We make components on our own tooling and assembly lines, and we want a finished toy to fill them: a humanoid robot driven by an infrared handset, for children of about six and up. It sells in the middle of its market. Cost counts on every piece, but the robot must look complete from all sides and survive a child's hands.

The robot should walk with legs that visibly step, and also glide smoothly. It raises both arms. One hand is a claw that keeps hold of light things given to it; the other shoots a ball on command. Its eyes and chest light up, it plays tunes, records and repeats a voice, and notices a hand held before its face. A child will grab the arms while they move, stall the feet and pick the robot up by a limb; nothing driven may break from that. An arm must stay where it stops when the power is off.

It is used indoors on hard floors. Cells are changed at home, but never by a small child without a tool. Our lines work with hand screwdrivers, and returned toys are opened and repaired, so drives should be shared between left and right.

| Need | Target or limit |
|---|---|
| Yearly volume | 50,000 |
| Height | 400 mm |
| Mass, robot and handset with cells | at most 1.8 kg |
| Robot's supply | AA cells (up to 14.5 × 50.5 mm), 7.5 V |
| Gliding speed | at least 0.15 m/s |
| Arm movement | at least 90°, within 2 s |
| Claw | holds 30 g, up to 40 mm wide |
| Energy of a shot | at most 0.08 J (toy safety) |
| Push on a hand at its end of travel | 10 N without damage |
| Control range, from the front | 3 m |

The designer's answer:

**Legs that step, feet that roll**

The first question is what carries the robot while it walks. Allowing 17 N for the robot alone, with feet centred 61 mm either side of the middle, lifting one foot asks the other hip for 17 × 0.061 = 1.0 N m. A small toy motor behind a compact gear train gives about a quarter of that. So the feet never leave the floor. Each has its own motor and two driven wheels; driving both glides, and driving them in turn makes the legs swing.

Each hip swings ±10°. A rocker in the pelvis sends one leg back as the other goes forward. A link 19 mm behind hip and ankle makes a parallelogram, so the sole stays level. The link's worst compression comes when the robot leans back on one heel: 17 N × 62/19 = 55 N. A plain 6 × 3 mm acetal bar 105 mm long buckles at about 33 N. With a rib on each face it reaches about 118 N, so it gets ribs. The knee does not move; a dowel in each shin half locks it.

A spring brings each leg back upright. It is preloaded 3.5 mm at 1.6 N/mm, 21 mm below the hip: 0.12 N m at rest, 0.24 N m at full stride. With the legs coupled, one foot must push 0.24/0.105 = 2.3 N.

A 130-size motor working at 0.9 mN m and 7,500 rpm drives three 4:1 spur stages, 64:1 in all. After losses that is 0.045 N m at the axle, or 3 N at a 30 mm wheel, and 117 rpm, or 0.18 m/s. Grip is the tighter question. The wheels stand 24 mm behind the ankle and the idle rollers 52 mm ahead, so the wheels carry about two thirds of the weight, and less with the arms forward. TPE tyres help, but polished floors need testing.

A stalled wheel must not strip a tooth, so the last gear drives the axle through a sprung face clutch that lets go near 0.1 N m. That puts 10 N on the last mesh, about 30 MPa in a module 0.5 tooth 2.5 mm wide, which acetal takes for a moment.

**Arms that stay up**

I allow 200 g at 80 mm for the left arm, which carries the launcher: 0.16 N m. The right arm, at 150 g plus 30 g held 144 mm out, needs the same. The same motor through 630:1 gives 0.24 N m and 71°/s. An all-spur train would be more efficient, but would need current to hold the arm. A worm with a lead angle of 5.7° holds it by friction. A larger toothed clutch slips at about 0.4 N m when a child forces the arm. Slipping would lose the arm's position, so a lobe keyed to the shaft closes a home switch near the lower stop, and moves are timed from there.

Elbows and neck are posed by hand, with O-rings for friction. This saves three drives. I estimate 0.15 N m of hold at the elbow against about 0.12 N m from a loaded forearm, which is thin; the rings' 0.4 mm squeeze may have to grow.

The claw could have a motor too, but that means a sixth motor and another lead through an arm. Holding a given object needs only springs. Each jaw closes with about 1 N at its tip, so with a friction of 0.3 the pair carries 0.6 N against 0.3 N for 30 g.

**A shot under the limit**

A latch released by a magnet would add an actuator. Instead a crank pin draws the plunger back by a lug and slips off it, so one motor cocks and fires. The spring has 0.51 N/mm and 8 mm of preload. Over the plunger's whole 10.8 mm of travel it stores ½ × 0.51 × (18.8² − 8²) = 74 mJ. Even if all of that reached the ball it would stay under 80 mJ, but the spring's force must be held within about 8%. Coil springs made in volume commonly vary by 10%, which could give 81 mJ, so this one is ordered to 5%: at most 74 × 1.05 = 78 mJ at the drawn lengths. With the strongest spring the crank needs at most 9.6 N × 1.05 × 5.5 mm = 0.055 N m and has 0.06 N m at 150:1; the real peak, about two thirds drawn, is 0.041 N m before friction. A short buffer spring catches a shot without a ball. A switch brakes the crank after release, so the toy rests uncocked.

The plunger's tip is a closed dome, so that nothing but the ball can be seated on it. Three sprung fingers hold the 36 mm ball and are pushed aside as it leaves. It is too large for the 31.7 mm small-parts cylinder, but still counts as a small ball, so the box and the instructions carry the small-ball warning.

**Cells, boards and wires**

Five AA cells give 7.5 V. Side by side they fill a 75 × 56 mm bay in the back, under one door; in the feet they would compete with the drives and need two doors. The handset takes two more. Both doors hook in at one end and close with a captive M3 screw.

The main board carries the fuse, converter, sound controller and three motor drivers, which limit each motor to 0.6 A and the launcher's to 0.75 A. The infrared receiver looks forward through a smoked polycarbonate visor that is black to the eye. The two emitters that sense a hand stand in opaque tubes, so they do not blind it. The boards are drawn bare; their components aren't in the model yet.

Wires run through the hollow centres of the neck, the hips and the left shoulder. The shoulder shaft's 5.9 mm bore passes the launcher's 5 × 2.8 mm plug, whose diagonal is 5.7 mm. The four outside hoses are ornament.

**Shells, screws and repair**

At 50,000 a year every plastic piece that we make, except the ball, is injection moulded; the hollow ball is blown. The body's shells are ABS, 1.8 mm thick, in halves with 1.5° of draft, because ABS takes thread-forming screws and cement. Colour comes from separate orange and black pieces, so nothing visible is painted. Gears, worms, clutches and hip blocks are acetal. Soles, gear cases and their contents are identical left and right; the leg and arm shells are handed and need their own tools. Motors, pins, clips, switches, speaker and screws are bought. Most screws are 2.6 mm, in three lengths.

Drives are closed and tested first. The legs are built round their feet, and the pelvis closes round both legs and the waist band. Arms, head and the finished legs are laid into the torso's front, the harness is plugged in, and the back goes on with eight screws. To repair a foot, one opens the torso to unplug it, then the pelvis to free the leg, because the leg's screws face inward with only about 25 mm between the feet. Then come the shin, the foot and the gear lid. It is slow, but breaks no cement. The shoulder caps unscrew so that the torso can open.

**Against the brief**

- Volume: every process suits 50,000 a year, but the line time for 111 hand-driven screws a toy must be worked out.
- Height: met, 400 mm at the crown.
- Mass: I budgeted 1.41 kg, but the pieces add up to 1.63 kg with bare boards. Within 1.8 kg by estimate, to be weighed.
- Supply: met, five AA cells of 1.5 V; 14.5 × 50.5 mm fits the 15 mm pitch and the 54.8 mm between contacts.
- Gliding: 0.18 m/s by calculation against 0.15, so met at the motor's working point, and down to about 5.1 V; walking grip is to be tested.
- Arms: met, 105° of range against 90°, and 90° in 1.3 s against 2 s.
- Claw: the jaws open past 60 mm, so the width is met. The grip has a factor of two; the elbow's hold is to be tested.
- Shot: 0.074 J by calculation with a nominal spring, and 0.078 J with the strongest that its 5% allows. Both are for the full 10.8 mm of travel; the crank lets go at about 10 mm, with at most about 0.07 J stored, so met by calculation; to be tested.
- 10 N on a hand: to be tested. At the end of travel no clutch relieves the shoulder's stops or the elbow's collar. 10 N at 144 mm is 1.4 N m, and the stress there must be calculated first.
- Arms stay up without power: expected, as the worm's lead angle of 5.7° lies below a friction angle of about 8° at rest; to be tested with the grease.
- Grabbed arms, stalled feet, lifting by a limb: to be tested.
- Range of 3 m: to be tested.
- Lights, tunes, voice, hand sensing: not shown; circuit and software are still to be designed.
- Left and right drives shared, cells behind a tool: met.
- Cost: not costed; due before tooling. Five motors and many screws are its main burden.

The weak spots are my own trades. Timed arm moves drift until the next homing, the foot clutch's slip depends on friction, and the screwed forearm joint leaves 1 to 3 mm of estimated play at the hand.

design.py (build123d, millimetres) builds the pieces and their assembly, and ends with product, the parts list, where each made piece names the folder of its shop programs. Its other words: bodies: what moves as one, the first standing still; joins: how the copies of a body hold; joints: a tree, each at 0 in the pose drawn; stops: copies that meet at the end of a range; loops: pins that close a linkage; couples: gears, screws, belts and cables; followers: pushed along until they touch; rolls: how it runs on the floor; springs: their two ends; cables: drawn only; order: each copy with the way it comes from, and how far; show: about six seconds of the product at work; along: threaded on before the wire is fixed; beside: lies by the product; yearly: how many are made in a year; spec: the ratings, loads, sizes and flows of such a product; drives: what moves each axis; tools: tool points with their payload. Part 1 of 5:

FILE: design.py
"""Infrared toy robot, 400 mm, with a claw, a ball launcher and its handset."""
import math
from bisect import bisect
from functools import cache
from itertools import accumulate

from build123d import *


def flipped(outline):
    """An outline is a list of runs of points: a corner, a line, an arc through three, or a spline."""
    return [[(-x, y) for x, y in reversed(run)] for run in reversed(outline)]


def both_hands(*runs):
    return [*runs, *flipped(runs)]


# A shell is drawn lying on its parting plane, z = 0, and is pulled along z; side is +1 or -1.
# Its rows are the corners of its profile along y: (y, x0, x1, depth at -z, depth at +z, fullness[, egg]).
WALL, DRAFT, RIB_DRAFT = 1.8, 1.5, 0.6
RIB = 1.2
TRIM, CEMENT = 1.4, 0.1  # thickness of the orange trims, and their bond line
PEG, PEG_HOLE = 2.6, 2.85
PLAY = 0.2  # running clearance of moulded journals, a side
LEAD_IN = 0.4  # chamfer of bores, spigots and shaft ends
SECTIONS = 30  # of a loft, evenly spaced
FAR = 90  # beyond any shell
# Thread-forming screws by size: pilot, clearance hole, well, boss, spigot, seat of the head above the seam, length
SCREWS = {2.6: (2.1, 2.9, 5.4, 5.6, 5.2, 3.0, 8), 2.2: (1.75, 2.4, 4.7, 4.8, 4.4, 2.6, 6.5)}
SPIGOT_HIGH, WELL_WALL = 1.2, 1.3
# Bosses are cored to the wall. A tall one takes a longer screw, which passes the stout first step of its core pin freely
CASE_SCREW, LONG_SCREW, PILOT_SLENDER = 12, 20, 11.3

# Axes. The robot faces -y; its left side is +x.
LEG_X, HIP_Z, KNEE_Z, ANKLE_Z = 61, 170, 118, 65
NECK_Z = 291
SHOULDER_X, SHOULDER_Z, SHOULDER_SLOPE = 110, 287, 30
ELBOW, ELBOW_LEAN = (-19, 56), 28  # in the upper arm's frame
RAISED = {1: 54, -1: 39}  # each arm from hanging, as it stands
FLEXED = {1: 3, -1: 3}
FOREARM_X = 27  # its axis lies this far outside the elbow's
CUFF_Y = 78

# Head and trunk are drawn as seen from the front: y is the height, +z is forward. The screws go in from behind.
FRONT, BACK = 1, -1
HEAD = (((293.4, -34, 34, 32, 34, 2.1), (305, -44, 44, 43, 45, 2.1), (330, -55, 55, 53, 54, 2.2), (361, -52, 52, 51, 52, 2.2),
         (389, -30, 30, 35, 35, 2.1)), (12, 24))
CREST = (((355, -21, 21, 43, 47, 2.6), (371, -27, 27, 47, 51, 2.8), (389, -27, 27, 37, 38, 2.8), (397.5, -18, 18, 22, 22, 2.6)), (0, 14))
EAR = (((32, -32, 32, 25, 20, 2.3), (44, -32, 32, 25, 20, 2.3), (53, -32, 32, 24, 19, 2.3), (57, -23, 23, 18, 15, 2.2)), (0, 13))
EAR_Z, EAR_DISC = 343.5, 22
EAR_COVER = ((48.6, 305), (65, 305), (65, 350), (57, 345), (53.5, 336), (51.5, 332), (51.5, 322), (48.6, 314))
FINS = (((25.5, 368), (31.5, 379), (31.5, 396), (26.5, 396)), ((34, 367), (40, 370.5), (39.5, 390), (35, 390)))
CROWN = both_hands(((9, -34.5), (14.5, -29.5), (19.8, -20), (22, -4)), ((21.8, 3), (20.6, 11), (18, 17.5)), ((8, 23),))  # seen square on
CROWN_BAND = both_hands(((6, -31),), ((10.5, -24),), ((8, -16),), ((12, -4),), ((13, 15), (7, 21)))
CROWN_STEP = both_hands(((14, -17), (17, -7)), ((17.4, 10), (14.5, 18)))
CROWN_TILT, CROWN_PEG = 55, 382
VISOR = both_hands(((18.5, 358),), ((29.5, 368), (41, 357), (47.5, 340), (44, 323), (31, 312), (10, 307.6)), ((3, 307.2),))
BEZEL = both_hands(((17, 362.5),), ((30, 372.5), (43.5, 359), (50, 340), (46.5, 321), (33, 308), (10, 303.8)), ((3, 303.5),))
VISOR_SKIN, VISOR_THICK, VISOR_REAR = WALL + CEMENT, 1.6, 19
EYE_X, EYE_Z, EYE_PUPIL, EYE_RING, EYE_LINE = 24.5, 336.5, (13, 11.5), (12, 11.5), 2
MIC_Z, MIC_D, MIC_PORT, MIC_FACE = 301.5, 6, 2.6, 35.5
SPEAKER_Z, SPEAKER_D, SPEAKER_FACE, SPEAKER_RIM = 342, 36, -39, 2.5
SPEAKER_SCREWS = [(x * (SPEAKER_D / 2 + 2.4), SPEAKER_Z) for x in (1, -1)]
FACE_BOARD, FACE_BOARD_Z, FACE_SCREWS = (60, 42), 26, ((0, EYE_Z - 11), (0, EYE_Z + 11))
EMITTERS, EMITTER_PORT = ((16.5, 353.5), (-16.5, 353.5)), 4
TUBE_SEAT, TUBE_NOSE, TUBE_FOOT, TUBE_WALL = 43, 3, 7.8, 1  # the emitters' tubes
HEAD_SCREWS = ((25, 303), (-25, 303), (17, 378), (-17, 378))
NECK_BAND = 58
NECK_D, NECK_FLANGE, NECK_LOW, NECK_TURN, NECK_TAB, NECK_TAB_HALF, RING_GAP = 24, 31, 288, 30, 20, 5, 1.6

CHEST = (((202, -34, 34, 32, 41, 2.2), (213, -50, 50, 41, 46, 2.3), (233, -66, 66, 46, 52, 2.4), (256, -75, 75, 48, 56, 2.4),
          (280, -68, 68, 44, 46, 2.5), (300, -55, 55, 31, 29, 2.6)), (14, 12))
SHOULDER = (((-60, -32, -4, 17, 17, 2.2), (-51, -44, 12, 29, 29, 2.2), (-34, -50, 34, 35, 35, 2.2), (-14, -52, 38, 36, 36, 2.2),
             (2, -42, 41, 31, 31, 2.2)), (11, 10))
BACKPACK_Z, BACKPACK, BACKPACK_TAIL = 247.5, (92, 79), (212, 17, 18)  # its tail bears the door's screw
NECK_SEAT = both_hands(((31, NECK_Z),), ((58, NECK_Z + 17),))  # the hollow between the shoulders
CAP_EDGE = (((-8, 6), (-7, -1)), ((-5.5, -3), (1, -9), (5.5, -20), (5.5, -32), (5.5, -43), (10, -58)), ((50, -58), (50, 6)))
CAP_PLATE = both_hands(((42, -64), (42, -34)), ((35, -29.8), (29.5, -26), (23, -20.5), (15, -17.5), (6, -16.5)))  # as seen from above
CAP_TILT, CAP_PEGS, CAP_SCREW, CAP_PAD = 10, (-16, -36), (12.5, -25), 35
COLLAR_PANEL = [((-32.8, 292.6), (32.8, 292.6)), ((32.8, 286), (31, 277), (24, 268), (13.5, 264.5)), ((12, 267), (0, 274), (-12, 267)),
                ((-13.5, 264.5), (-24, 268), (-31, 277), (-32.8, 286))]
COLLAR_PEGS = ((20, 277), (-20, 277))
BADGE_Z, BADGE_RING, BADGE, BADGE_TOP = 253.5, (27, 36), (18.5, 25.5), 58
STRIP = [((15.5, 244), (31, 246.5), (45, 253)), ((45.5, 260), (31, 253.5), (15.5, 250.5))]
CHEST_SCORES = (((48, 259), (54, 263), (60, 258), (65, 249)), ((4, 208.5), (20, 210.5), (34, 218), (44, 225), (54, 224.5)))
NAME_PLATE = both_hands(((19, 214.5), (25, 218)), ((18, 226),))
SOCKET_D, SOCKET_TIP, HOSE_D, SOCKET_DEEP = 12.5, 8, 4.5, 6
SIDE_SOCKET = ((51, 220), (57.5, 213))
TORSO_SCREWS = ((47.5, 224), (40, 291.7))
SHOULDER_SCREWS = ((25, -25), (-40.5, -12))  # in the shoulder's frame
CASE_EARS, CASE_SCREWS, EAR_THICK = ((-14, -40), (-32.8, -20)), ((-47.8, -49), (22.4, -16)), 2.4  # a shoulder case is fastened by its ears, and closed by its own screws
JOURNAL_D, JOURNAL_FLANGE, JOURNAL_END = 18, 24, -1
FLANGE_THICK, STOP_R, STOP_THICK = 3, 19, 4  # the flange of the arm's journal, its stop sector, and the stop ribs of arms and neck
BAY_Z, BAY_TOP, DOOR_THICK = 243.5, -52, 1.6
DIMPLE, DIMPLE_D, DIMPLE_FLOOR = 2.5, 8.4, 1.5  # the seat of a door's screw
DOOR_SCREW_OUT, DOOR_TAB, DOOR_TONGUE, DOOR_TILT = 34, (7, 5.5), (2, 1.4), 15  # from a bay's middle; width and length; reach and thickness
CAPTIVE_SCREW, CAPTIVE_NECK, INSERT = (3, 10), (2.1, 6), (4, 4)  # M3 x 10, its plain neck, and its brass insert
RETAINER = (2.3, 7, 0.4)  # the nylon washer that keeps it in the door: bore, outside, thickness
CELL_PITCH, BAY_LONG, BAY_DEEP, CONTACT_THICK = 15, 56, 15, 0.5
SWITCH_Z, SWITCH_EARS, SWITCH_FACE = 279, 7.6, -44
MAIN_BOARD, MAIN_BOARD_Z, MAIN_BOARD_FACE = (62, 58), 252, 14
MAIN_SCREWS = [(x, MAIN_BOARD_Z + y) for x in (26.5, -26.5) for y in (17, -18)]
CHEST_BOARD, CHEST_BOARD_FACE, CHEST_SCREWS = (64, 20), 33, ((17, 259), (-17, 259))
WAIST = (((182, -37, 37, 28.5, 28.5, 2.3), (190, -37, 37, 28.5, 28.5, 2.3), (200, -38, 38, 29.5, 29.5, 2.3), (210, -38, 38, 29.5, 29.5, 2.3),
          (220, -37.4, 37.4, 28.9, 28.9, 2.3)), (0, 0))
WAIST_BORE = (35.2, 26.8, 2.24)  # half width, half depth, fullness
WAIST_GROOVES, WAIST_TAB = (199.5, 204.5), both_hands(((12.5, 192), (15, 207)))
WAIST_FLANGES, WAIST_FLANGE, WAIST_RIBS = (185, 217), (3, 1.6), (12.5, 24)  # heights; reach and thickness; the ribs that hold them
PELVIS = (((134, -33, 33, 24, 22, 2.6), (146, -38, 38, 33, 33, 3), (166, -43, 43, 37, 38, 3.2), (184, -48, 48, 36, 37, 3),
           (196, -46, 46, 32, 32, 2.6)), (24, 10))
CODPIECE = (((131.5, -11, 11, 20, 22, 2), (141, -14, 14, 31, 33, 2.2), (158, -13, 13, 33, 41, 2.2), (176, -19, 19, 30, 36, 2.2)), (9, 0))
PELVIS_SCORE = ((34, 187), (33, 176), (34.5, 164), (32, 150), (26, 141))
BUCKLE = ((0, 164.5), (19.3, 175), (19.3, 188), (25.5, 197.4), (-25.5, 197.4), (-19.3, 188), (-19.3, 175))
BUCKLE_BORDER = ((0, 161.4), (21, 172.9), (19.8, 174.8), (0, 164), (-19.8, 174.8), (-21, 172.9))
CHEVRON = ((0, 170), (16, 178), (16, 185.5), (-16, 185.5), (-16, 178))
BUCKLE_PEGS = ((9, 180), (-9, 180))
KNOB_AT, KNOB_D = (23, 164.5), (17, 11)
PELVIS_SCREWS = ((0, 177), (19, 143.5), (-19, 143.5))
ROCKER_HUB, ROCKER_PIN = 8, 3

# Legs, drawn for the left: x runs from toe to heel, y is the height, +z is outward. The screws go in from the inner side.
OUTER, INNER = 1, -1
THIGH = (((104, -19, 24.5, 19, 19, 3.2), (120, -25, 26, 23, 21, 3.2), (136, -27, 27, 23, 22, 3), (156, -28, 28, 18, 23, 2.7),
          (176, -27, 27, 13, 20, 2.5), (191, -20, 20, 10, 14, 2.3)), (0, 14))
SHIN = (((46, -40, 42, 42, 42, 3.1), (72, -39, 41, 40, 40, 3.1), (94, -36, 37, 34, 34, 3.1), (110, -33, 33, 27.5, 27.5, 3.1),
         (KNEE_Z, -32, 32, 26.5, 26.5, 3.1)), (0, 4))
KNEE_PAD = (((85, -33, -10, 12, 12, 2.2), (99, -38, -8, 21, 21, 2.4), (112, -40, -8, 24, 24, 2.6), (KNEE_Z + 1, -39, -8, 24, 24, 2.6)), (0, 7))
FOOT = (((0, -77, 62, 47, 47, 2.9, -0.05), (22, -76, 61, 47, 47, 2.9, -0.05), (37, -73, 58, 43, 43, 2.7, -0.05),
         (46, -62, 53, 39, 39, 2.6, -0.03), (49, -46, 46, 37, 37, 2.6)), (0, 9))
ANKLE = (((36, -32, 34, 35, 35, 3), (50, -30, 32, 35, 35, 3), (60, -24, 30, 33, 33, 3), (76, -20, 28, 29, 29, 3)), (0, 7))
TONGUE, EAR_D, EAR_OUT = 14, 20, 26.8  # the knee: the thigh's half width between the shin's ears
SKIRT = ((-50, 59), (-34, 56.2), (0, 51), (34, 55.5), (50, 58))  # the shin's lower edge
SHIN_PANEL = ((-25, 112), (-19, 96), (-18, 76), (-23, 62))
INSTEP = (((42, -58, -5, 22, 22, 2.2), (46, -58, -5, 22, 22, 2.2), (48, -57, -5, 21, 21, 2.2), (50.2, -55, -5, 20, 20, 2.2)), (0, 4))
THIGH_TRIM = ((-11, 160), (-12, 174), (-7, 183), (7, 183), (12, 174), (11, 160), (0, 152))
SHIN_TRIM = ((-13, 55.5), (13, 55.5), (10, 82), (-10, 82))
BAND = (((-82, 36), (-66, 39), (-52, 42.5), (-38, 45)), ((-33, 44), (-16, 36), (8, 24), (28, 27), (42, 41)), ((70, 41), (70, 4.2)),
        ((-46, 4.2), (-45, 20), (-48, 29)), ((-51, 29.5), (-60, 27.5), (-70, 26), (-82, 25)))
SOLE_TOP = 3.4
THIGH_PEGS, SHIN_PEGS, BAND_PEGS = ((0, 160), (0, 177)), ((-7, 75), (7, 75)), ((-30, 24), (20, 13))
THIGH_SCREWS = ((-18, 136), (8, 133), (-17, 173))
SHIN_SCREWS = ((0, KNEE_Z), (-30.5, 107), (-31, 69.5), (34.5, 73))
KNEE_DOWEL = (-11, 111)
LINK_X, LINK_Z, LINK_EYE = 19, (0.3, 3.3), 5.85  # the parallel link, behind hip and ankle
AXLE_Z = 15
FOOT_SCREWS = ((-66, AXLE_Z), (51, AXLE_Z), (LINK_X, ANKLE_Z))
HIP_D, HIP_COLLAR, HIP_FACE, PIVOT_PLAY = 15, 18.4, -16.5, 0.2  # the play of hips and ankles, across
HIP_BORE, HIP_BORE_X, HIP_SCREW = 8, 2, (-4.75, 0)  # the bore passes a motor's plug
HIP_BOX, HIP_BOX_X, HIP_BOX_HALF = (-43, -29), (-11, 25), 10
HIP_PLATE, HIP_SPRING_DROP, HIP_WINDOW = 2.4, 21, (15.5, 10.4)
HIP_STUD, HIP_SLOT, LINK_WIDE, LINK_RIB = (7.2, 8.6), (8.4, 15.2), 6, (2, 1.6)
ANKLE_D, ANKLE_FACE = 8, 33
ROCKER_Z, ROCKER_ARM, ROCKER_BALL = 154, 44.5, 4.6
SWING = 10

# The upper arm is drawn for the left. Its rows and the collar's start from the elbow; y runs down the arm.
UPPER_ARM = (((-76, -33, 7, 19, 19, 2.1), (-50, -28, 12, 20, 20, 2.1), (-28, -24, 17, 20, 20, 2.1), (-10, -17, 16, 17, 17, 2.1),
              (5, -15.5, 15.5, 17.5, 17.5, 2.2), (15.5, -12, 12, 12, 12, 2.1)), (0, 11))
BICEPS = (-4.5, -31.5, 30, 31)
ARM_FACE, ARM_SCREWS = 2.6, ((-3, 14), (-9, 36))
FRONT_SOCKET, OUTER_SOCKET = (-16, 28, -27), ((8, 27), (20.5, 32))
SHAFT_D, SHAFT_FLATS, SHAFT_BORE, SHAFT_TIP, SHAFT_NOTCH = 10, 8, 5.9, 6, (4.2, 2)  # the bore passes the launcher's plug (JST SH, 5 x 2.8)
ELBOW_PIN, ELBOW_FACE = 9, 16
COLLAR = (((-16, -21.5, 21, 21, 21, 2.1), (2, -21.5, 24, 24, 24, 2.1), (15, -21.5, 19, 23.8, 23.8, 2.1, -0.12),
           (30, -18, 13.5, 20, 20, 2.1, -0.12)), (0, 16))
COLLAR_RIM = (((-30, -14.5), (6, -7.5)), ((8.5, -6), (13.5, 1), (19, 10), (32, 19)), ((32, -20), (-30, -20)))
COLLAR_TAB = (9.5, 9.5, 6, 9)
FOREARM = (((-23, -14, 16, 15, 15, 2), (-8, -26, 27, 26, 26, 2), (22, -33, 34, 34, 34, 2), (52, -33, 33, 33, 33, 2),
            (CUFF_Y - 4.7, -29.5, 29.5, 29.5, 29.5, 2)), (12, 2.5))
FOREARM_MOUTH = (((-45, 24), (-29, 23.5)), ((-26, 22), (-18, 14), (-12, 4), (-8, -8), (-2, -18), (0, -28)), ((-45, -28),))
FOREARM_SCORES = (((8, 68), (12, 54), (20, 44), (22, 28), (26, 12)), ((-21, 64), (-17, 52), (-17, 36), (-24, 27)))
FOREARM_SCREWS = ((-3.5, -3), (-4.5, 9), (20, 12), (-17, 60))
COLLAR_HOLE, COLLAR_HOLE_LOW, GRIP_RIB, GRIP_PLAY = 8.3, 5, 1, 0.05  # where the first two pass through the collar, and the ribs that grip it there
SLEEVE_WALL, SLEEVE_TIE, SLEEVE_DRAFT = 1.5, 3, 1  # the sleeves round those holes, and the rib between them
SLEEVE_LAND, SLEEVE_LAND_HIGH = (-16, -7, 20, 30), 13
FOREARM_KNOB, FOREARM_SOCKET = (-31, 48), ((28, 42), (39, 36))
CUFF_D, CUFF_WEB, HAND_Y = 63, 1.8, CUFF_Y + 2
HOOK_WIDE, HOOK_OUT, HAND_BOLTS = 14, 18, 12.3
FINGER_AT, FINGER_PIVOT, FINGER_OPENS = (7, 127, 247), (18, 22), 45
HUB_SCREWS, PALM_SCREWS, PALM_ROLL = (67, 187, 307), (67, 247), -23
JAW_PIVOT, JAW_OPENS, PALM_D = (18.5, 12), 25, 39
PALM_DISC, PALM_BUTTON = (14.6, 10.6), (6, 12.8)  # on each ear: diameter, and height from the fork's middle
ROOT_HALF, ROOT_GAP, ROOT_R, CLEVIS_HALF, PIVOT_D, KNURL = 6, 3.4, 5, 9, 2, 0.09
DIGIT_SHUTS, STOP_FACE = 4, 5.78  # fingers and jaws close so much further, against the back of their slots
FINGER_COIL, JAW_COIL, COIL_LEG, LEG_FACE, ARBOR_D = (0.8, 6, 40), (1.0, 5, 42), 9, 3.2, 4  # torsion springs: wire, turns, preload
FINGER = (((8, -3, 8, 6.2, 6.2, 2.6), (17, -1, 12, 7.6, 7.6, 2.6), (33, 1.5, 13.5, 8.2, 8.2, 2.6), (47, -2.5, 10, 7.6, 7.6, 2.5),
           (59, -4.5, 3, 5, 5, 2.3)), (4, 3.2))
FINGER_WALL, FINGER_SCREWS, FINGER_GRIP = 1.5, ((5.4, 19), (5, 41)), (35, 1.9, 11)  # the grip's ribs: first, pitch, number
FINGER_STRIP = (((11.2, 14), (14.6, 24), (14.8, 33), (12, 44), (8.6, 50)), ((6.6, 48.5), (9.4, 40), (10.6, 30), (8.8, 16)))
BALL_D, BALL_NECK, BALL_Y = 36, 3.6, CUFF_Y + 62
NOZZLE_D, NOZZLE_BORE, HUB_D = 15, 7.2, 46
BARREL_BORE, HUB_STOP = 11.4, 30
JAW_HALF, JAW_EDGE, JAW_WALL = 10.5, 3, 1.7
LONG_JAW = ((-3.4, 8), (12, 7), (21, 32), (6, 71), (-24, 87.5), (-28, 79.5), (-8, 66), (-1, 44))
SHORT_JAW = ((-3.4, 8), (12, 7), (22.5, 32), (13, 60), (0, 77), (-9, 71), (-0.5, 46))
KNUCKLE, KNUCKLE_D = (8, 41), (19, 10)
LONG_JAW_SCREWS, SHORT_JAW_SCREWS = ((6.5, 21), (3.8, 56)), ((6.5, 21), (4, 58))
JAW_PAD = (((14.8, 13), (20.6, 22), (20.8, 33)), ((15, 34), (13.6, 24), (11.6, 16)))

# Drives. Gears are (module, teeth, shift). In a gear case the shafts lie along y, on the seam.
PINION, FOOT_WHEEL, WORM_WHEEL, BIG_WHEEL = (0.5, 10, 0.35), (0.5, 40, -0.35), (0.5, 30, 0), (0.5, 50, -0.35)
ARM_PINION, ARM_WHEEL = (0.8, 10, 0.35), (0.8, 42, -0.35)
AXLE_WHEEL = (0.5, 40, -0.28)  # cut fuller, as the load parts this mesh by the play of the axle's journals
BACKLASH, PRESSURE_ANGLE, ROLL_IN = 0.12, 20, 12  # of each tooth, in modules; degrees
PIN_D, CASE_WALL, WORM_D, WORM_LONG = 2, 1.5, 5, 10
MOTOR_WIDE, MOTOR_FLAT, MOTOR_LONG, MOTOR_NOSE, MOTOR_SHAFT = 20, 15, 25, 6, 9.5  # the 130 frame
AXLE_X, FOOT_PITCH, FOOT_STEP, FOOT_FACE, FOOT_MOTOR_Y = 24, 12.5, 3.5, 2.5, -6
AXLE_HALF, AXLE_END, WHEEL_COLLAR = 35, 2.4, (9, 0.9)
AXLE_FLATS, WHEEL_D, RIM_D, WHEEL_Y, WHEEL_WIDE, HUB_END, WHEEL_HUB = 3, 30, 25, 25, 8, 17.4, 6.4
HUB_PLAY = 0.15  # across
TYRE_FIT = 0.95  # of its rim
ROLLER_X, ROLLER_Y, ROLLER_D, ROLLER_WIDE, SOLE_THICK = -52, 20, 12, 7, 1.8
LID_SCREWS = [(x, way * y) for x, y in ((ROLLER_X, 8.5), (AXLE_X - 10.5, 18.5), (AXLE_X + 10.5, 18.5)) for way in (1, -1)]
FOOT_DOG, ARM_DOG, DOG_FLANK = (5, 3, 1, 5), (9.5, 6.6, 1.4, 8), 55  # outer and inner radius, height and number of the clutches' teeth; their flanks from the axis
FOOT_CLIP, ARM_CLIP, CLIP_PLAY = (2.3, 6, 0.6), (8, 16, 1), 0.1  # E-clips (DIN 6799): groove, outside, thickness
FOOT_SPRING, ARM_SPRING = (0.7, 6.2, 4, 13), (1.3, 13.4, 3, 20.5)  # wire, outside, coils, free length
LAUNCH_SPRING, BUFFER_SPRING, HIP_SPRING = (0.8, 10.4, 9, 34), (1.1, 10.4, 2.5, 11.6), (0.7, 7, 6, 19)
ARM_GEAR_Y, ARM_GEAR_WIDE, ARM_MID_X, ARM_WORM_X, ARM_WORM_Y, ARM_SPRING_END = -7.5, 5, -20.8, -35.8, -33, -30
CAM_START, CAM_FLAT, HOME_SWITCH = 30, 6.2, (12.3, -15.9)  # the clutch's lobes: where they leave its rim, and their length; the switch that they press
WORM_OFFSET, WORM_GAP, WORM_WHEEL_WIDE, WORM_PINION_WIDE, BIG_WHEEL_WIDE = 10, 2.5, 3.2, 4.8, 3
CRANK_AT, CRANK_R, CRANK_PIN, CRANK_HUB, LAUNCH_TURN = (7.8, 56), 5.5, 2.6, 4.2, -73
LUG_X, LUG_Y, STROKE = 5.4, (56, 59.6), 10.8
LAUNCHER_EARS, LAUNCHER_SCREWS, LAUNCH_SEAT, SHOT_SWITCH = ((-12, 49), (23.5, 27)), ((-9, 64.5), (9, 23)), 71, (-1, 45.15)
PLUNGER_HEAD, PLUNGER_THICK, PLUNGER_WEB, BUFFER_LONG = (6.8, 10.6), 3.5, 1.8, 11
DETECTOR, DETECTOR_END, DETECTOR_TRAVEL, DETECTOR_NOSE = (8.6, 4.8, 3.5), 1.7, 2, 1.4  # a detector switch; its nose stands so far from its end

BOARD_THICK, BOARD_HOLE, MAIN_HOLE, BOARD_CORNER = 1.6, 2.4, 2.9, 2
CELL_D, CELL_LONG, CONTACT_SPRING = 14.3, 50.3, (0.5, 5.5, 4, 9)  # AA cells (IEC R6)
CONTACT_HIGH, CONTACT_TAB, CONTACT_PLAY, CONTACT_HOLE, CONTACT_CORNER = 14.8, (3, 5), 0.1, 2, 0.5
# The sockets of the boards, in their own frames
PLUGS = {"supply": (0, -23), "left foot": (-14, -23), "right foot": (14, -23), "left shoulder": (-25.5, -6), "right shoulder": (25.5, -6), "launcher": (-25.5, 5), "chest": (25.5, 5),
         "face": (-8, 22), "speaker": (10, 22)}
PLUG_TURNS = {"left shoulder": -90, "right shoulder": 90, "launcher": -90, "chest": 90}
FACE_PLUG, MIC_PLUG, CHEST_PLUG = (14, -11.5), (-14, -11.5), (-26, -4)
SWITCH_TRAVEL, SWITCH_PLATE, WASHER = 3, 0.5, 0.5

# The handset is drawn on its seam, round the centre of its ring. Rows: z, half width and y of the tail, half width at the hips, radius of the nose.
HANDSET = {1: ((0, 18.5, -87, 32, 31.3), (6, 18.3, -86.8, 31.7, 31.1), (11, 15.5, -84.5, 25.5, 30.2)),
           -1: ((0, 18.5, -87, 32, 31.3), (-7, 17.8, -86.2, 31.5, 31), (-13, 13, -81, 27.5, 28.5))}
HANDSET_SPOT, HANDSET_TURN, HANDSET_HIP = (-161, -20), -24.5, -44
DIAL_D, DIAL_TOP, RING_D, RING_TOP = 48, 13, 62, 15.4
KEY_ROWS = ((-37.5, 16, 11.5, 9), (-49, 15, 11.5, 9), (-60.5, 13, 9, 9))  # y, pitch, width, length
LONG_KEY, CENTRE_KEY, ARROW, KEY_PROUD = (-72.5, 21, 7.5), 16, (10.6, 19.5, 8), 2.4
DIAL_SCORE, DIAL_SPOKE, RING_SCORE, LAMP_WINDOW = 20.8, 12.5, 33.2, (0, -30.7, 3.4, 2.2)
HANDSET_SCORES = (((16.2, -29), (14.8, -49), (13, -62), (11.2, -83)), ((29.5, -36), (24, -45), (20, -62), (13.8, -82)))
HANDSET_SCREWS, HANDSET_PINS = ((16, 17), (-16, 17), (0, -81)), ((20, -22), (-20, -22))
KEY_BOARD = ((14, -78), (24.4, -43), (25.5, -4), (23, 13), (12, 13), (12, 26))
KEY_BOARD_Z, KEY_BOARD_THICK, MAT_THICK = 6.2, 1.2, 1.3
KEY_WEB, KEY_PILL, KEY_TRAVEL = (1, 0.5), 4, 0.5  # the web's width and thickness
HANDSET_BAY_Y, TAB_RELIEF, KEY_LAMP = -27, 4.6, (0, -30.2)

WORM_PHASE = {"arm": 42, "launcher": 255}  # at which a worm's thread lies in its wheel's gaps
SHOULDER_RANGE, ELBOW_RANGE = (30, 135), (-64.3, 3.2)  # the arm from hanging; the forearm as it stands


# ---------------------------------------------------------------- shapes that all pieces use

def mix(a, b, t):
    return [u + (v - u) * t for u, v in zip(a, b)]


def profile(rows, ends):
    """Evenly spaced rows, with the corners rounded. An end is open (0), or closed by a lip of that width."""
    rows = [(*r, 0)[:7] for r in rows]

    def closing(r, lip):
        across, back, front = (min(lip, 0.85 * size) for size in ((r[2] - r[1]) / 2, r[3], r[4]))
        return [(r[0], r[1] + across, r[2] - across, r[3] - back, r[4] - front, *r[5:])] if lip else []

    rows = closing(rows[0], ends[0]) + rows + closing(rows[-1], ends[1])
    knots = [rows[0], *(mix(a, b, 0.5) for a, b in zip(rows[1:-2], rows[2:-1])), rows[-1]]
    fine = [mix(mix(a, r, k / 40), mix(r, b, k / 40), k / 40) for a, r, b in zip(knots, rows[1:], knots[1:]) for k in range(40)] + [rows[-1]]
    run = [0, *accumulate(math.hypot(b[0] - a[0], math.dist(a[1:5], b[1:5]) / 2) for a, b in zip(fine, fine[1:]))]
    spots = [(bisect(run, s := run[-1] * k / SECTIONS) - 1, s) for k in range(SECTIONS)]
    return [mix(fine[i], fine[i + 1], (s - run[i]) / (run[i + 1] - run[i])) for i, s in spots] + [rows[-1]]


def sections(rows, ends, side, inset):
    """The curves across one half, inset from its outside, and leaning in from the parting by the draft."""
    rows, lean, steps = profile(rows, ends), math.tan(math.radians(DRAFT)), 14
    first, last = rows[0][0], rows[-1][0]
    grid = []
    for y, x0, x1, back, front, full, egg in rows:
        ring = []
        for k in range(steps + 1):
            c, s = math.cos(k * math.pi / steps), math.sin(k * math.pi / steps) * (k < steps)
            r = (abs(c) ** full + s ** full) ** (-1 / full)
            z = (front if side > 0 else back) * s * r * (1 + egg * c * r)
            ring.append(Vector((x0 + x1) / 2 + ((x1 - x0) / 2 - lean * z) * c * r, y + lean * z * (first + last - 2 * y) / (last - first), z))
        grid.append(ring)
    curves = []
    for i, ring in enumerate(grid):
        points, way = [], (i == len(grid) - 1) - (i == 0)
        for k, p in enumerate(ring):
            on, off = (grid[min(i + 1, len(grid) - 1)][k] - p), (p - grid[max(i - 1, 0)][k])
            along = on + off if way else on.normalized() * off.length + off.normalized() * on.length
            around = ring[k + 1] - ring[k - 1] if 0 < k < steps else Vector(0, 0, -1 if k else 1)
            closed = way and ends[way > 0]
            q = p - (Vector(0, way, 0) if closed else along.cross(around).normalized()) * inset
            if way:
                q = Vector(q.X, rows[i][0] + way * (inset * (-1 if closed else 0.3) - lean * q.Z), q.Z)
            points.append(Vector(q.X, q.Y, side * q.Z))
        rises = [points[1] - points[0], points[-2] - points[-1]]
        tangents = [Vector(0.15 * v.X, v.Y if way else 0.15 * v.Y, v.Z) * sign for v, sign in zip(rises, (1, -1))]
        curves.append(Edge.make_spline(points, tangents, parameters=list(range(steps + 1)), scale=False))
    return curves


def body(shape, side, inset=0.0):
    """The solid inside shape = (rows, ends): one half of it, or both for side 0."""
    halves = [sections(*shape, s, inset) for s in ((side,) if side else (1, -1))]
    skin = Shell.make_loft([Wire(curves) for curves in zip(*halves)])
    edges = skin.edges().sort_by(lambda e: abs((e @ 0.5).Z))
    sills = [Edge.make_line(e @ 0, e @ 1) for e in edges[2:]]
    faces = [Face(Wire([e, sill])) for e, sill in zip(edges[2:], sills)] + ([Face(Wire([*edges[:2], *sills]))] if side else [])
    return Solid(Shell([*skin.faces(), *faces])).fix()


def grown(outline, by):
    """The outline that lies further out by so much."""
    points = [Vector(p) for run in outline for p in run]
    turn = math.copysign(1, sum(a.cross(b).Z for a, b in zip(points, points[1:] + points[:1])))
    moved = []
    for before, p, after in zip(points[-1:] + points, points, points[1:] + points[:1]):
        a, b = ((v - u).normalized().cross(Vector(0, 0, turn)) for u, v in ((before, p), (p, after)))
        moved.append(tuple(p + (a + b) * (by / (1 + a.dot(b))))[:2])
    return [[moved.pop(0) for _ in run] for run in outline]


def wire(outline, z=0.0):
    runs, edges = [[(*p, z) for p in run] for run in outline], []
    if len(runs) == 1:
        return Wire([Edge.make_spline(runs[0], periodic=True)])
    for run, after in zip(runs, runs[1:] + runs[:1]):
        if len(run) > 1:
            edges.append(Edge.make_spline(run) if len(run) > 3 else Edge.make_three_point_arc(*run) if len(run) == 3 else Edge.make_line(*run))
        edges.append(Edge.make_line(run[-1], after[0]))
    return Wire(edges)


def corners(points, radius=0):
    """The outline of a polygon, with its corners rounded as far as its sides allow."""
    runs = []
    for before, p, after in zip(points[-1:] + points, points, points[1:] + points[:1]):
        a, b = ((Vector(q) - Vector(p)).normalized() for q in (before, after))
        half = math.radians(a.get_angle(b)) / 2
        ways = (a / math.tan(half), (a + b).normalized() * (1 / math.sin(half) - 1), b / math.tan(half))
        r = min(radius, 0.48 * min(math.dist(p, before), math.dist(p, after)) * math.tan(half))
        runs.append([tuple(Vector(p) + way * r)[:2] for way in ways] if radius else [p])
    return runs


def rectangle(x, y, wide, high, radius=0):
    return corners([(x + i * wide / 2, y + k * high / 2) for i, k in ((-1, -1), (1, -1), (1, 1), (-1, 1))], radius)


def oval(x, y, wide, high):
    return [[(x + wide / 2 * math.cos(k * math.pi / 6 + 0.3), y + high / 2 * math.sin(k * math.pi / 6 + 0.3)) for k in range(12)]]


def score(run, wide=1.2):
    """The outline of a groove along a run of points."""
    points = [Vector(p) for p in run]
    across = [(b - a).normalized().cross(Vector(0, 0, wide / 2)) for a, b in zip(points[:1] + points, points[1:] + points[-1:])]
    return [[tuple(p + n * way)[:2] for p, n in zip(points, across)][::way] for way in (1, -1)]


def prism(outline, z0, z1, grow=0):
    """An outline at z0 carried to z1, opening by its draft."""
    return Solid.make_loft([wire(outline, z0), wire(grown(outline, abs(z1 - z0) * math.tan(math.radians(grow))), z1)], ruled=True)


def post(x, y, z0, z1, d, grow=RIB_DRAFT):
    """A boss or cored hole along z: d across at z0, opening by its draft toward z1."""
    high, at = abs(z1 - z0), Plane((x, y, z0), x_dir=(0.6, 0.8, 0), z_dir=(0, 0, z1 - z0))
    return Solid.make_cone(d / 2, d / 2 + high * math.tan(math.radians(grow)), high, at) if grow else Solid.make_cylinder(d / 2, high, at)


def slab(x0, x1, y0, y1, z0, z1, grow=RIB_DRAFT):
    """A rib or pocket along z: that rectangle at z0, opening by its draft toward z1."""
    (x0, x1), (y0, y1), g = sorted((x0, x1)), sorted((y0, y1)), abs(z1 - z0) * math.tan(math.radians(grow))
    near, far = ([(x0 - e, y0 - e, z), (x1 + e, y0 - e, z), (x1 + e, y1 + e, z), (x0 - e, y1 + e, z)] for e, z in ((0, z0), (g, z1)))
    sides = [[near[k - 1], near[k], far[k], far[k - 1]] for k in range(4)]
    return Solid(Shell([Face(Wire.make_polygon(corners)) for corners in (near, far, *sides)])).fix()


def box(x0, x1, y0, y1, z0, z1):
    return Solid.make_box(abs(x1 - x0), abs(y1 - y0), abs(z1 - z0), Plane((min(x0, x1), min(y0, y1), min(z0, z1))))


def rod(a, b, d, d_end=None):
    a, b = Vector(a), Vector(b)
    at = Plane(a, z_dir=b - a)
    return Solid.make_cone(d / 2, d_end / 2, (b - a).length, at) if d_end else Solid.make_cylinder(d / 2, (b - a).length, at)


def turned(points, side=0, angle=180):
    """Points (radius, y) revolved about y: all round, or so far into the half on that side."""
    return Solid.revolve(Face(Wire.make_polygon(points)), angle if side else 360, Axis((0, 0, 0), (0, -side or 1, 0)))


def spun(x, y, z, way, *points):
    """Points (radius, distance from z that way) revolved about the line along z through (x, y)."""
    at = Plane((x, y, z), x_dir=(0.6, 0.8, 0), z_dir=(0, 0, way))
    return Solid.revolve(Face(Wire.make_polygon([at.from_local_coords((r, 0, s)) for r, s in points])), 360, Axis((x, y, z), (0, 0, way)))


def lead_in(z, way, d, x=0, y=0):
    """What a chamfer takes from the mouth, at z, of a bore that runs that way."""
    return post(x, y, z, z + way * (LEAD_IN + 0.1), d + 2 * LEAD_IN, -45)


def nosed(x, y, z0, z1, d, grow=RIB_DRAFT):
    """A post whose end at z0 is chamfered."""
    r, high = d / 2, abs(z1 - z0)
    return spun(x, y, z0, math.copysign(1, z1 - z0), (0, 0), (r - LEAD_IN, 0), (r, LEAD_IN), (r + high * math.tan(math.radians(grow)), high), (0, high))


def union(first, *others):
    return first.fuse(*others) if others else first


def common(a, b):
    return Part((a & b).solids())


def patch(solid, side, outline):
    """The part of a half body that lies over an outline, with draft."""
    return common(solid, prism(outline, -side, side * 65, -RIB_DRAFT - 0.2))


def dent(solid, side, *outlines, start=2):
    """What recesses take from a half body, down to the smaller body given."""
    return [prism(outline, side * start, side * 65, RIB_DRAFT) - solid for outline in outlines]


def height(solid, x, y):
    """The z at which a half body's skin lies over (x, y)."""
    return max((p.Z for p, _ in solid.find_intersection_points(Axis((x, y, 0), (0, 0, 1)))), key=abs)


def bosses(spots, side, heads, size=2.6):
    """What stands inside a half for its screws: wells on the side of the heads, bosses on the other."""
    _, _, well, boss, *_ = SCREWS[size]
    return [post(x, y, -side, side * FAR, well + 2 * WELL_WALL if side == heads else boss) for x, y in spots]


def pilot_hole(x, y, z0, z1, size=2.6, length=None):
    """For a screw of that length, from a boss's face at z0 to the wall at z1."""
    pilot, clear, *_, usual = SCREWS[size]
    step, lean, mouth = (length or usual) - usual, math.tan(math.radians(RIB_DRAFT)), pilot / 2 + 0.05
    deep = min(abs(z1 - z0), step + PILOT_SLENDER * pilot, PILOT_SLENDER * clear)
    return spun(x, y, z0, math.copysign(1, z1 - z0), (0, -0.1), (clear / 2 + (step + 0.15) * lean, -0.1), (clear / 2, step + 0.05),
                (mouth, step + LEAD_IN), (mouth - (deep - step - LEAD_IN) * lean, deep), (0, deep))


def screw_fittings(spots, side, heads, room, size=2.6, length=None):
    """Spigots and pilot holes, or wells and counterbores, in the piece being built."""
    _, clear, well, _, spigot, seat, _ = SCREWS[size]
    if side == heads:
        deep = SPIGOT_HIGH + 0.1
        holes = [spun(x, y, 0, side, (0, -1), (spigot / 2 + 0.1, -1), (spigot / 2 + 0.1, deep), (clear / 2 + 0.3, deep), (clear / 2, deep + 0.3), (clear / 2, seat + 1), (0, seat + 1))
                 .fuse(post(x, y, side * seat, side * FAR, well)) for x, y in spots]
    else:
        add([nosed(x, y, -side * SPIGOT_HIGH, side * 0.5, spigot, 0) for x, y in spots])
        holes = [pilot_hole(x, y, -side * SPIGOT_HIGH, side * max(abs(height(room, x, y)) - 1, SCREWS[size][6] - seat + 0.6), size, length) for x, y in spots]
    add(holes, mode=Mode.SUBTRACT)


def trim(form, side, outline, pegs, thick=TRIM):
    """A panel cemented over form(side, inset), inside an outline, with pegs that locate it."""
    with BuildPart() as panel:
        add(patch(form(side, -thick - CEMENT), side, outline))
        studs = [post(x, y, height(form(side, 0), x, y) - side * 3.5, side * FAR, PEG) for x, y in pegs]
        add(form(side, -CEMENT).cut(*studs), mode=Mode.SUBTRACT)
    return panel.part


def peg_holes(pegs, solid):
    return [post(x, y, (z := height(solid, x, y)) - math.copysign(6, z), math.copysign(FAR, z), PEG_HOLE, 0) for x, y in pegs]


def other_hand(piece):
    with BuildPart() as twin:
        add(piece.mirror(Plane.XY))
    return twin.part


def stud(x, y, z0, z1, size=2.2, deep=7, room=None, length=None):
    """A boss for a board or a case, with its face at z0, and its pilot hole: so deep, or to the wall of a room."""
    way = math.copysign(1, z1 - z0)
    return post(x, y, z0, z1, SCREWS[size][3] - 0.4), pilot_hole(x, y, z0, height(room, x, y) - way if room else z0 + way * deep, size, length)


def skin_of(shape):
    return lambda side, inset: body(shape, side, inset)


# ---------------------------------------------------------------- frames; hand is +1 on the robot's left, -1 on its right

TRUNK = Plane.XZ.location


def leg_at(hand):
    return Plane((hand * LEG_X, 0, 0), x_dir=(0, 1, 0), z_dir=(1, 0, 0)).location


def on_shoulder(hand):
    """In the trunk's frame: y is the shoulder's axis, x points up."""
    slope = math.radians(SHOULDER_SLOPE)
    return Plane((hand * SHOULDER_X, SHOULDER_Z, 0), x_dir=(hand * math.sin(slope), math.cos(slope), 0), z_dir=(0, 0, -hand)).location


def arm_at(hand):
    return TRUNK * on_shoulder(hand) * Rot(0, hand * (90 - RAISED[hand]), 0)


def elbow_at(hand):
    """y runs along the forearm, z is the elbow's axis."""
    lean = math.radians(ELBOW_LEAN)
    across = Plane((*ELBOW, 0), x_dir=(-math.sin(lean), math.cos(lean), 0), z_dir=(-hand * math.cos(lean), -hand * math.sin(lean), 0))
    return arm_at(hand) * across.location * Rot(0, 0, FLEXED[hand])


def forearm_at(hand):
    return elbow_at(hand) * Pos(FOREARM_X, 0, 0)


# ---------------------------------------------------------------- head

def on_ear(hand):
    return Plane((0, EAR_Z, 0), x_dir=(0, -hand, 0), z_dir=(0, 0, 1)).location


def head_form(side, inset):
    return body(HEAD, side, inset).fuse(body(CREST, side, inset), *(on_ear(hand) * body(EAR, side, inset) for hand in (1, -1)))


def neck_bore():
    return rod((0, NECK_LOW - 5, 0), (0, NECK_Z + 7, 0), NECK_D - 5)

def head(side):
    room, r, seat = head_form(side, WALL), NECK_D / 2, NECK_Z + RING_GAP
    with BuildPart() as half:
        add(head_form(side, 0))
        fins = [corners([(hand * x, y) for x, y in fin]) for fin in FINS for hand in (1, -1)]
        add([patch(body(HEAD, side, -2.6), side, fin) for fin in fins])
        add([on_ear(hand) * turned([(0, 55), (EAR_DISC / 2, 55), (EAR_DISC / 2 - 0.6, 58.4), (2, 59), (0, 59)], side) for hand in (1, -1)])
        add(turned([(0, NECK_LOW - 3.2), (NECK_FLANGE / 2, NECK_LOW - 2.4), (NECK_FLANGE / 2, NECK_LOW - 0.45), (r, NECK_LOW - 0.25),
                    (r, seat + 3), (0, seat + 3)], side))
        add(common(turned([(0, seat - 1), (NECK_BAND / 2, seat - 1), (NECK_BAND / 2, seat + 5.5), (0, seat + 5.5)], side), slab(-40, 40, seat + 0.28, seat + 9, side * 32, -side)))
        inside, holes = bosses(HEAD_SCREWS, side, BACK), [neck_bore()]
        if side == FRONT:
            add(patch(body(HEAD, side, -0.8), side, BEZEL))
            add(slab(-NECK_TAB_HALF, NECK_TAB_HALF, NECK_LOW - 2.2, NECK_LOW - 0.6, NECK_TAB, 13))
            inside.append(post(0, MIC_Z, MIC_FACE - 3, FAR, MIC_D + 2.4))
            holes += [prism(VISOR, 16, 60, RIB_DRAFT), post(0, MIC_Z, MIC_FACE, MIC_FACE - 4, MIC_D + 0.05, 0), post(0, MIC_Z, 20, FAR, MIC_PORT),
                      post(0, CROWN_PEG, 30, FAR, PEG_HOLE + 1.6)]
        else:
            # The speaker's seat, its clamping bosses and its grille
            studs = [stud(x, y, SPEAKER_FACE + SPEAKER_RIM, -FAR) for x, y in SPEAKER_SCREWS]
            seat_ring = post(0, SPEAKER_Z, SPEAKER_FACE + 1.5, -FAR, SPEAKER_D + 2.6) - post(0, SPEAKER_Z, -FAR, 0, SPEAKER_D - 3.6)
            inside += [seat_ring, *(boss for boss, _ in studs)]
            holes += [hole for _, hole in studs] + [post(0, SPEAKER_Z, SPEAKER_FACE, -30, SPEAKER_D + 0.2)]
            holes += [post(spot.position.X, SPEAKER_Z + spot.position.Y, -42, -FAR, 2, 0) for n, pitch in ((6, 6), (12, 12)) for spot in PolarLocations(pitch, n)]
        add(room.cut(*inside), mode=Mode.SUBTRACT)
        screw_fittings(HEAD_SCREWS, side, BACK, room, length=LONG_SCREW)
        add(holes, mode=Mode.SUBTRACT)
    return half.part


def make_head_front():
    return head(FRONT)


def make_head_back():
    return head(BACK)


CROWN_AT = Pos(0, 360, 0) * Rot(-CROWN_TILT, 0, 0)


def crown_form(inset):
    return CROWN_AT.inverse() * body(CREST, 0, inset)


def make_crown_plate():
    """Drawn tipped forward, as it is pulled."""
    seat = (CROWN_AT.inverse() * Pos(0, CROWN_PEG, height(body(CREST, FRONT), 0, CROWN_PEG))).position
    with BuildPart() as plate:
        add([common(crown_form(-over), prism(outline, 23, 60, -RIB_DRAFT)) for outline, over in ((CROWN, TRIM + CEMENT), (CROWN_STEP, TRIM + 0.6), (CROWN_BAND, TRIM + 1.3))])
        add(crown_form(-CEMENT) - post(0, seat.Y, seat.Z - 2, 60, PEG - 0.4), mode=Mode.SUBTRACT)
    return plate.part


EAR_COVER_AT = Pos(0, EAR_Z, 0) * Rot(0, 90, 0)


def ear_cover(hand, side):
    """Drawn with z outward, as it is pulled. It ends at the head's seam, so that the head can be opened."""
    pod = on_ear(1)
    with BuildPart() as cover:
        add(common(pod * body(EAR, 0, -TRIM - CEMENT), prism(corners(EAR_COVER), side * CEMENT, side * 40)))
        add(pod * body(EAR, 0, -CEMENT), mode=Mode.SUBTRACT)
        add(rod((40, EAR_Z, 0), (65, EAR_Z, 0), EAR_DISC + 1), mode=Mode.SUBTRACT)
    with BuildPart() as upright:
        piece = EAR_COVER_AT.inverse() * cover.part
        add(piece if hand > 0 else piece.mirror(Plane.YZ))
    return upright.part


def make_left_ear_cover():
    return ear_cover(1, FRONT)


def make_right_ear_cover():
    return ear_cover(-1, FRONT)


def make_left_rear_ear_cover():
    return ear_cover(1, BACK)


def make_right_rear_ear_cover():
    return ear_cover(-1, BACK)


def eye_windows(play):
    """Each eye is a square in a broken ring."""
    (a, b), line, cut, windows = EYE_RING, EYE_LINE, 5, []
    ring = [(a, 1.5), (a, b - cut), (a - cut, b), (cut - a, b), (-a, b - cut), (-a, 1.5)]
    ring += [(line - a, 1.5), (line - a, b - cut - 0.8), (cut + 0.8 - a, b - line), (a - cut - 0.8, b - line), (a - line, b - cut - 0.8), (a - line, 1.5)]
    for hand in (1, -1):
        windows += [rectangle(hand * EYE_X, EYE_Z, *EYE_PUPIL, 2), *(corners([(hand * EYE_X + x, EYE_Z + up * y) for x, y in ring]) for up in (1, -1))]
    return [prism(grown(window, play), 52, 25, RIB_DRAFT * (1 if play <= 0 else 0.9)) for window in windows]


def visor_rear():
    """Its rim steps forward over the temples and the cheeks."""
    return union(*(Pos(0, EYE_Z + y, VISOR_REAR) * Rot(tilt, 0, 0) * box(-60, 60, -5 * way, 45 * way, -25, 0) for y, tilt, way in ((3, 14, 1), (-9, -24, -1))))


def make_visor():
    """Black to the eye, clear to infrared. It carries the face board, and has a port for each emitter's tube."""
    room = body(HEAD, FRONT, VISOR_SKIN + VISOR_THICK)
    studs = [stud(x, y, FACE_BOARD_Z + BOARD_THICK, FAR, room=room) for x, y in FACE_SCREWS]
    with BuildPart() as visor:
        add(common(body(HEAD, FRONT, VISOR_SKIN), prism(grown(VISOR, 2.6), VISOR_REAR, 60, -RIB_DRAFT)))
        add(room.cut(*(boss for boss, _ in studs), *(post(x, y, TUBE_SEAT, FAR, EMITTER_PORT + 3) for x, y in EMITTERS)), mode=Mode.SUBTRACT)
        add([visor_rear(), post(0, MIC_Z, 0, 60, MIC_D + 2.6), *(hole for _, hole in studs), *eye_windows(0.12)], mode=Mode.SUBTRACT)
        add([post(x, y, 52, TUBE_SEAT - 1, EMITTER_PORT).fuse(lead_in(TUBE_SEAT, 1, EMITTER_PORT + 0.1, x, y)) for x, y in EMITTERS], mode=Mode.SUBTRACT)
    return visor.part


TUBE_FOOT_Z = FACE_BOARD_Z + BOARD_THICK + 0.05


def emitter_tube_form(inset):
    long, foot, nose = TUBE_SEAT - TUBE_FOOT_Z, TUBE_FOOT / 2 - inset, EMITTER_PORT / 2 - 0.06 - inset
    shoulder = [] if inset else [(nose + 0.8, long)]
    return spun(0, 0, 0, 1, (0, 0), (foot, 0), (foot - 0.1, 6), *shoulder, (nose + 0.05, long), (nose, long + TUBE_NOSE), (0, long + TUBE_NOSE))


def make_emitter_tube():
    """Opaque: it stands over an infrared emitter and leads its light out through the visor, past the receiver.."""
    with BuildPart() as tube:
        add(emitter_tube_form(0))
        add(emitter_tube_form(TUBE_WALL), mode=Mode.SUBTRACT)
    return tube.part


# Its bridge passes under the receiver
EYE_PLATE = both_hands(((8, EYE_Z - 3.5),), ((12, EYE_Z + 12.6), (38, EYE_Z + 12.6)), ((38, EYE_Z - 13.5), (12, EYE_Z - 13.5)), ((8, EYE_Z - 7.5),))
EYE_SKIN = VISOR_SKIN + VISOR_THICK + CEMENT


def make_eye_lens():
    """A diffuser behind the visor, whose pads fill the eyes."""
    with BuildPart() as lens:
        add(patch(body(HEAD, FRONT, EYE_SKIN), FRONT, EYE_PLATE))
        add(common(body(HEAD, FRONT, VISOR_SKIN + 0.1), Part(eye_windows(0))))
        add(body(HEAD, FRONT, EYE_SKIN + 1.3), mode=Mode.SUBTRACT)
    return lens.part


# ---------------------------------------------------------------- torso

def in_trunk(spots):
    """Points of the shoulder's frame, on both shoulders."""
    return [tuple((on_shoulder(hand) * Pos(x, y)).position)[:2] for hand in (1, -1) for x, y in spots]


def mirrored(spots):
    return [(hand * x, y) for hand in (1, -1) for x, y in spots]


def socket_at(a, b):
    """A hose socket from a to its mouth at b, along y."""
    a, b = Vector(a), Vector(b)
    return Pos(b) * Rot(0, 0, -math.degrees(math.atan2((b - a).X, (b - a).Y)))


def hose_socket(side):
    return turned([(0, -11), (SOCKET_D / 2 + 1, -11), (SOCKET_D / 2, -6), (SOCKET_TIP / 2, -0.2), (1, 0), (0, 0)], side)


def hose_hole(deep=14):
    return rod((0, 3, 0), (0, -deep, 0), HOSE_D + 0.1)


SIDE_SOCKETS = [socket_at(*((hand * x, y) for x, y in SIDE_SOCKET)) for hand in (1, -1)]
ALL_TORSO_SCREWS = mirrored(TORSO_SCREWS) + in_trunk(SHOULDER_SCREWS)


def torso_form(side, inset):
    seat = prism(grown(NECK_SEAT, inset), -side, side * 60, RIB_DRAFT)
    parts = [on_shoulder(hand) * body(SHOULDER, -hand * side, inset) for hand in (1, -1)]
    if side == BACK:
        wide, high = (size - 2 * inset for size in BACKPACK)
        steps = ((-10, 0), (BAY_TOP + 3 + inset / 2, 1), (BAY_TOP + inset, 3 - inset / 2))
        parts.append(Solid.make_loft([wire(rectangle(0, BACKPACK_Z, wide - 2 * by, high - 2 * by, 9 - inset - by), z) for z, by in steps], ruled=True))
        y, wide, high = BACKPACK_TAIL
        parts.append(prism(rectangle(0, y, wide - 2 * inset, high - 2 * inset, 4 - inset), BAY_TOP + inset, inset / 2 - 29, 1))
    return (body(CHEST, side, inset) - seat).fuse(*parts)


def waist_port(side, y0, y1):
    tab = [patch(body(WAIST, side, -1.7), side, grown(WAIST_TAB, PLAY))] if side == FRONT else []
    return common(union(body(WAIST, side, -PLAY), *tab), box(-50, 50, y0, y1, -50, 50))


def torso_ports(side):
    """The openings on the seam: neck, shoulders, hoses, the caps' pegs and the waist."""
    ports = [rod((0, NECK_LOW - 1, 0), (0, NECK_Z + 2, 0), NECK_D + 2 * PLAY), waist_port(side, 195, 214), *(at * hose_hole(SOCKET_DEEP + 2) for at in SIDE_SOCKETS)]
    for at in (on_shoulder(1), on_shoulder(-1)):
        ports += [at * rod((0, JOURNAL_END - 1, 0), (0, 4, 0), JOURNAL_D + 2 * PLAY), *(at * cap_peg(y, PEG_HOLE, 6) for y in CAP_PEGS)]
    return ports


def cap_peg(y, d, deep):
    way = Vector(math.cos(math.radians(CAP_TILT)), math.sin(math.radians(CAP_TILT)))
    seat = max((p for p, _ in body(SHOULDER, 1).find_intersection_points(Axis((0, y, 0.5), (1, 0, 0)))), key=lambda p: p.X) - Vector(0, 0, 0.5)
    return rod(seat - way * deep, seat + way * 4, d)


def bay(cells, wall):
    """A bay for AA cells lying along y under z = 0: its outside for wall > 0, else its hollow."""
    wide, long = cells * CELL_PITCH / 2 + wall, BAY_LONG / 2 + wall
    room = slab(-wide, wide, -long, long, -BAY_DEEP - wall, 9)
    if wall:
        return room
    # Ribs beside the plates locate them, and let only a cell's button reach one, so that a reversed cell makes no contact
    ledges = [slab(-wide - 1, wide + 1, end * (long - 1.3), end * (long + 1), 10 - BAY_DEEP, -BAY_DEEP - 1) for end in (1, -1)]
    ribs = [slab(x - 0.6, x + 0.6, -long + 8, long - 8, 3 - BAY_DEEP, -BAY_DEEP - 1) for x in ((k + 1 - cells / 2) * CELL_PITCH for k in range(cells - 1))]
    slots = []
    for at, count in contact_places(cells):
        (x, y, _), half = at.position, contact_width(count) / 2 + 0.15
        slots.append(slab(x - half, x + half, y, y * 0.9, -BAY_DEEP, 0))
        if count == 1:
            slots.append(at * box(-1.7, 1.7, -BAY_DEEP / 2 - 3, -4, 0, 0.7))
    return room.cut(*ledges, *ribs).fuse(*slots)


def contact_width(count):
    return count * CELL_PITCH - 4


def contact_places(cells):
    """Each contact plate of a bay, facing the cells, with the number of cells that it touches; from minus to plus."""
    places = []
    for k in range(cells + 1):
        touched, end = [c for c in (k - 1, k) if 0 <= c < cells], 1 if k % 2 else -1
        x = (sum(touched) / len(touched) + 0.5 - cells / 2) * CELL_PITCH
        places.append((Plane((x, end * BAY_LONG / 2, -BAY_DEEP / 2), x_dir=(end, 0, 0), z_dir=(0, -end, 0)).location, len(touched)))
    return places


TORSO_BAY = Pos(0, BAY_Z, BAY_TOP + DOOR_THICK) * Rot(0, 180, 0)


TORSO_DOOR = Pos(0, BAY_Z, BAY_TOP)
DOOR_END = BAY_LONG / 2 + 1.5
DOOR_HINGE = DOOR_END + DOOR_TAB[1]
INSERT_TOP = DIMPLE + CAPTIVE_SCREW[1] - INSERT[1]


def door_tabs(cells):
    return [way * 0.3 * cells * CELL_PITCH for way in (1, -1)]


def door_outline(cells, play):
    """Round the middle of its bay, with z inward: an ear for the screw at one end, two tabs at the other."""
    wide, end, x, tab = cells * CELL_PITCH / 2 + 2 + play, DOOR_END + play, door_tabs(cells)[0], DOOR_TAB[0] / 2 + play
    return both_hands(((4.5 + play, -DOOR_SCREW_OUT - 5 - play), (5.8 + play, -end)), ((wide, -end), (wide, end)),
                      ((x + tab, end), (x + tab, DOOR_HINGE + play)), ((x - tab, DOOR_HINGE + play), (x - tab, end)))


def door_boss(wall):
    """The hollow that takes the door's dimple, the screw's washer and the insert; with a wall, the boss round it."""
    seat, (d, long) = DIMPLE + DIMPLE_FLOOR, INSERT
    steps = ((DIMPLE_D / 2 + 0.2, -0.1, seat), (RETAINER[1] / 2 + 0.25, seat, INSERT_TOP), (d / 2, INSERT_TOP, INSERT_TOP + long + 1))
    return union(*(post(0, -DOOR_SCREW_OUT, z1 + wall, z0, 2 * (r + wall), RIB_DRAFT if wall or r > d else 0) for r, z0, z1 in steps))


def door_seat(cells):
    return [door_boss(1.5), prism(door_outline(cells, 1.5), DOOR_THICK + 1.6, -8)]


def tongue_windows(cells):
    """Cored from inside, so that the door's tongues hook under the skin."""
    return [slab(x - DOOR_TAB[0] / 2 - 0.05, x + DOOR_TAB[0] / 2 + 0.05, DOOR_END + 0.6, DOOR_HINGE + DOOR_TONGUE[0] + 0.5, DOOR_THICK, DOOR_THICK + 4) for x in door_tabs(cells)]


def door_holes(cells):
    return [prism(door_outline(cells, 0.2), DOOR_THICK, -8), door_boss(0), lead_in(INSERT_TOP, 1, INSERT[0], 0, -DOOR_SCREW_OUT), *tongue_windows(cells)]


def waist_flange(y, side, play=0.0):
    reach, thick = WAIST_FLANGE
    return common(body(WAIST, side, -reach - 2 * play), slab(-50, 50, y - thick / 2 - play, y + thick / 2 + play, side * 34, -side))


def waist_ribs(y, low, side):
    """Upright ribs from low on, whose notches hold the waist band's flange at y."""
    band = Pos(0, 0.3 if y == WAIST_FLANGES[1] else -0.3) * body(WAIST, side, -PLAY)
    ribs = [slab(hand * x, hand * (x + RIB), low, y + 6, height(band, x + RIB, y) - side * 2, side * FAR) for x in WAIST_RIBS for hand in (1, -1)]
    return Part(ribs).cut(band, waist_flange(y, side, 0.1)).solids()
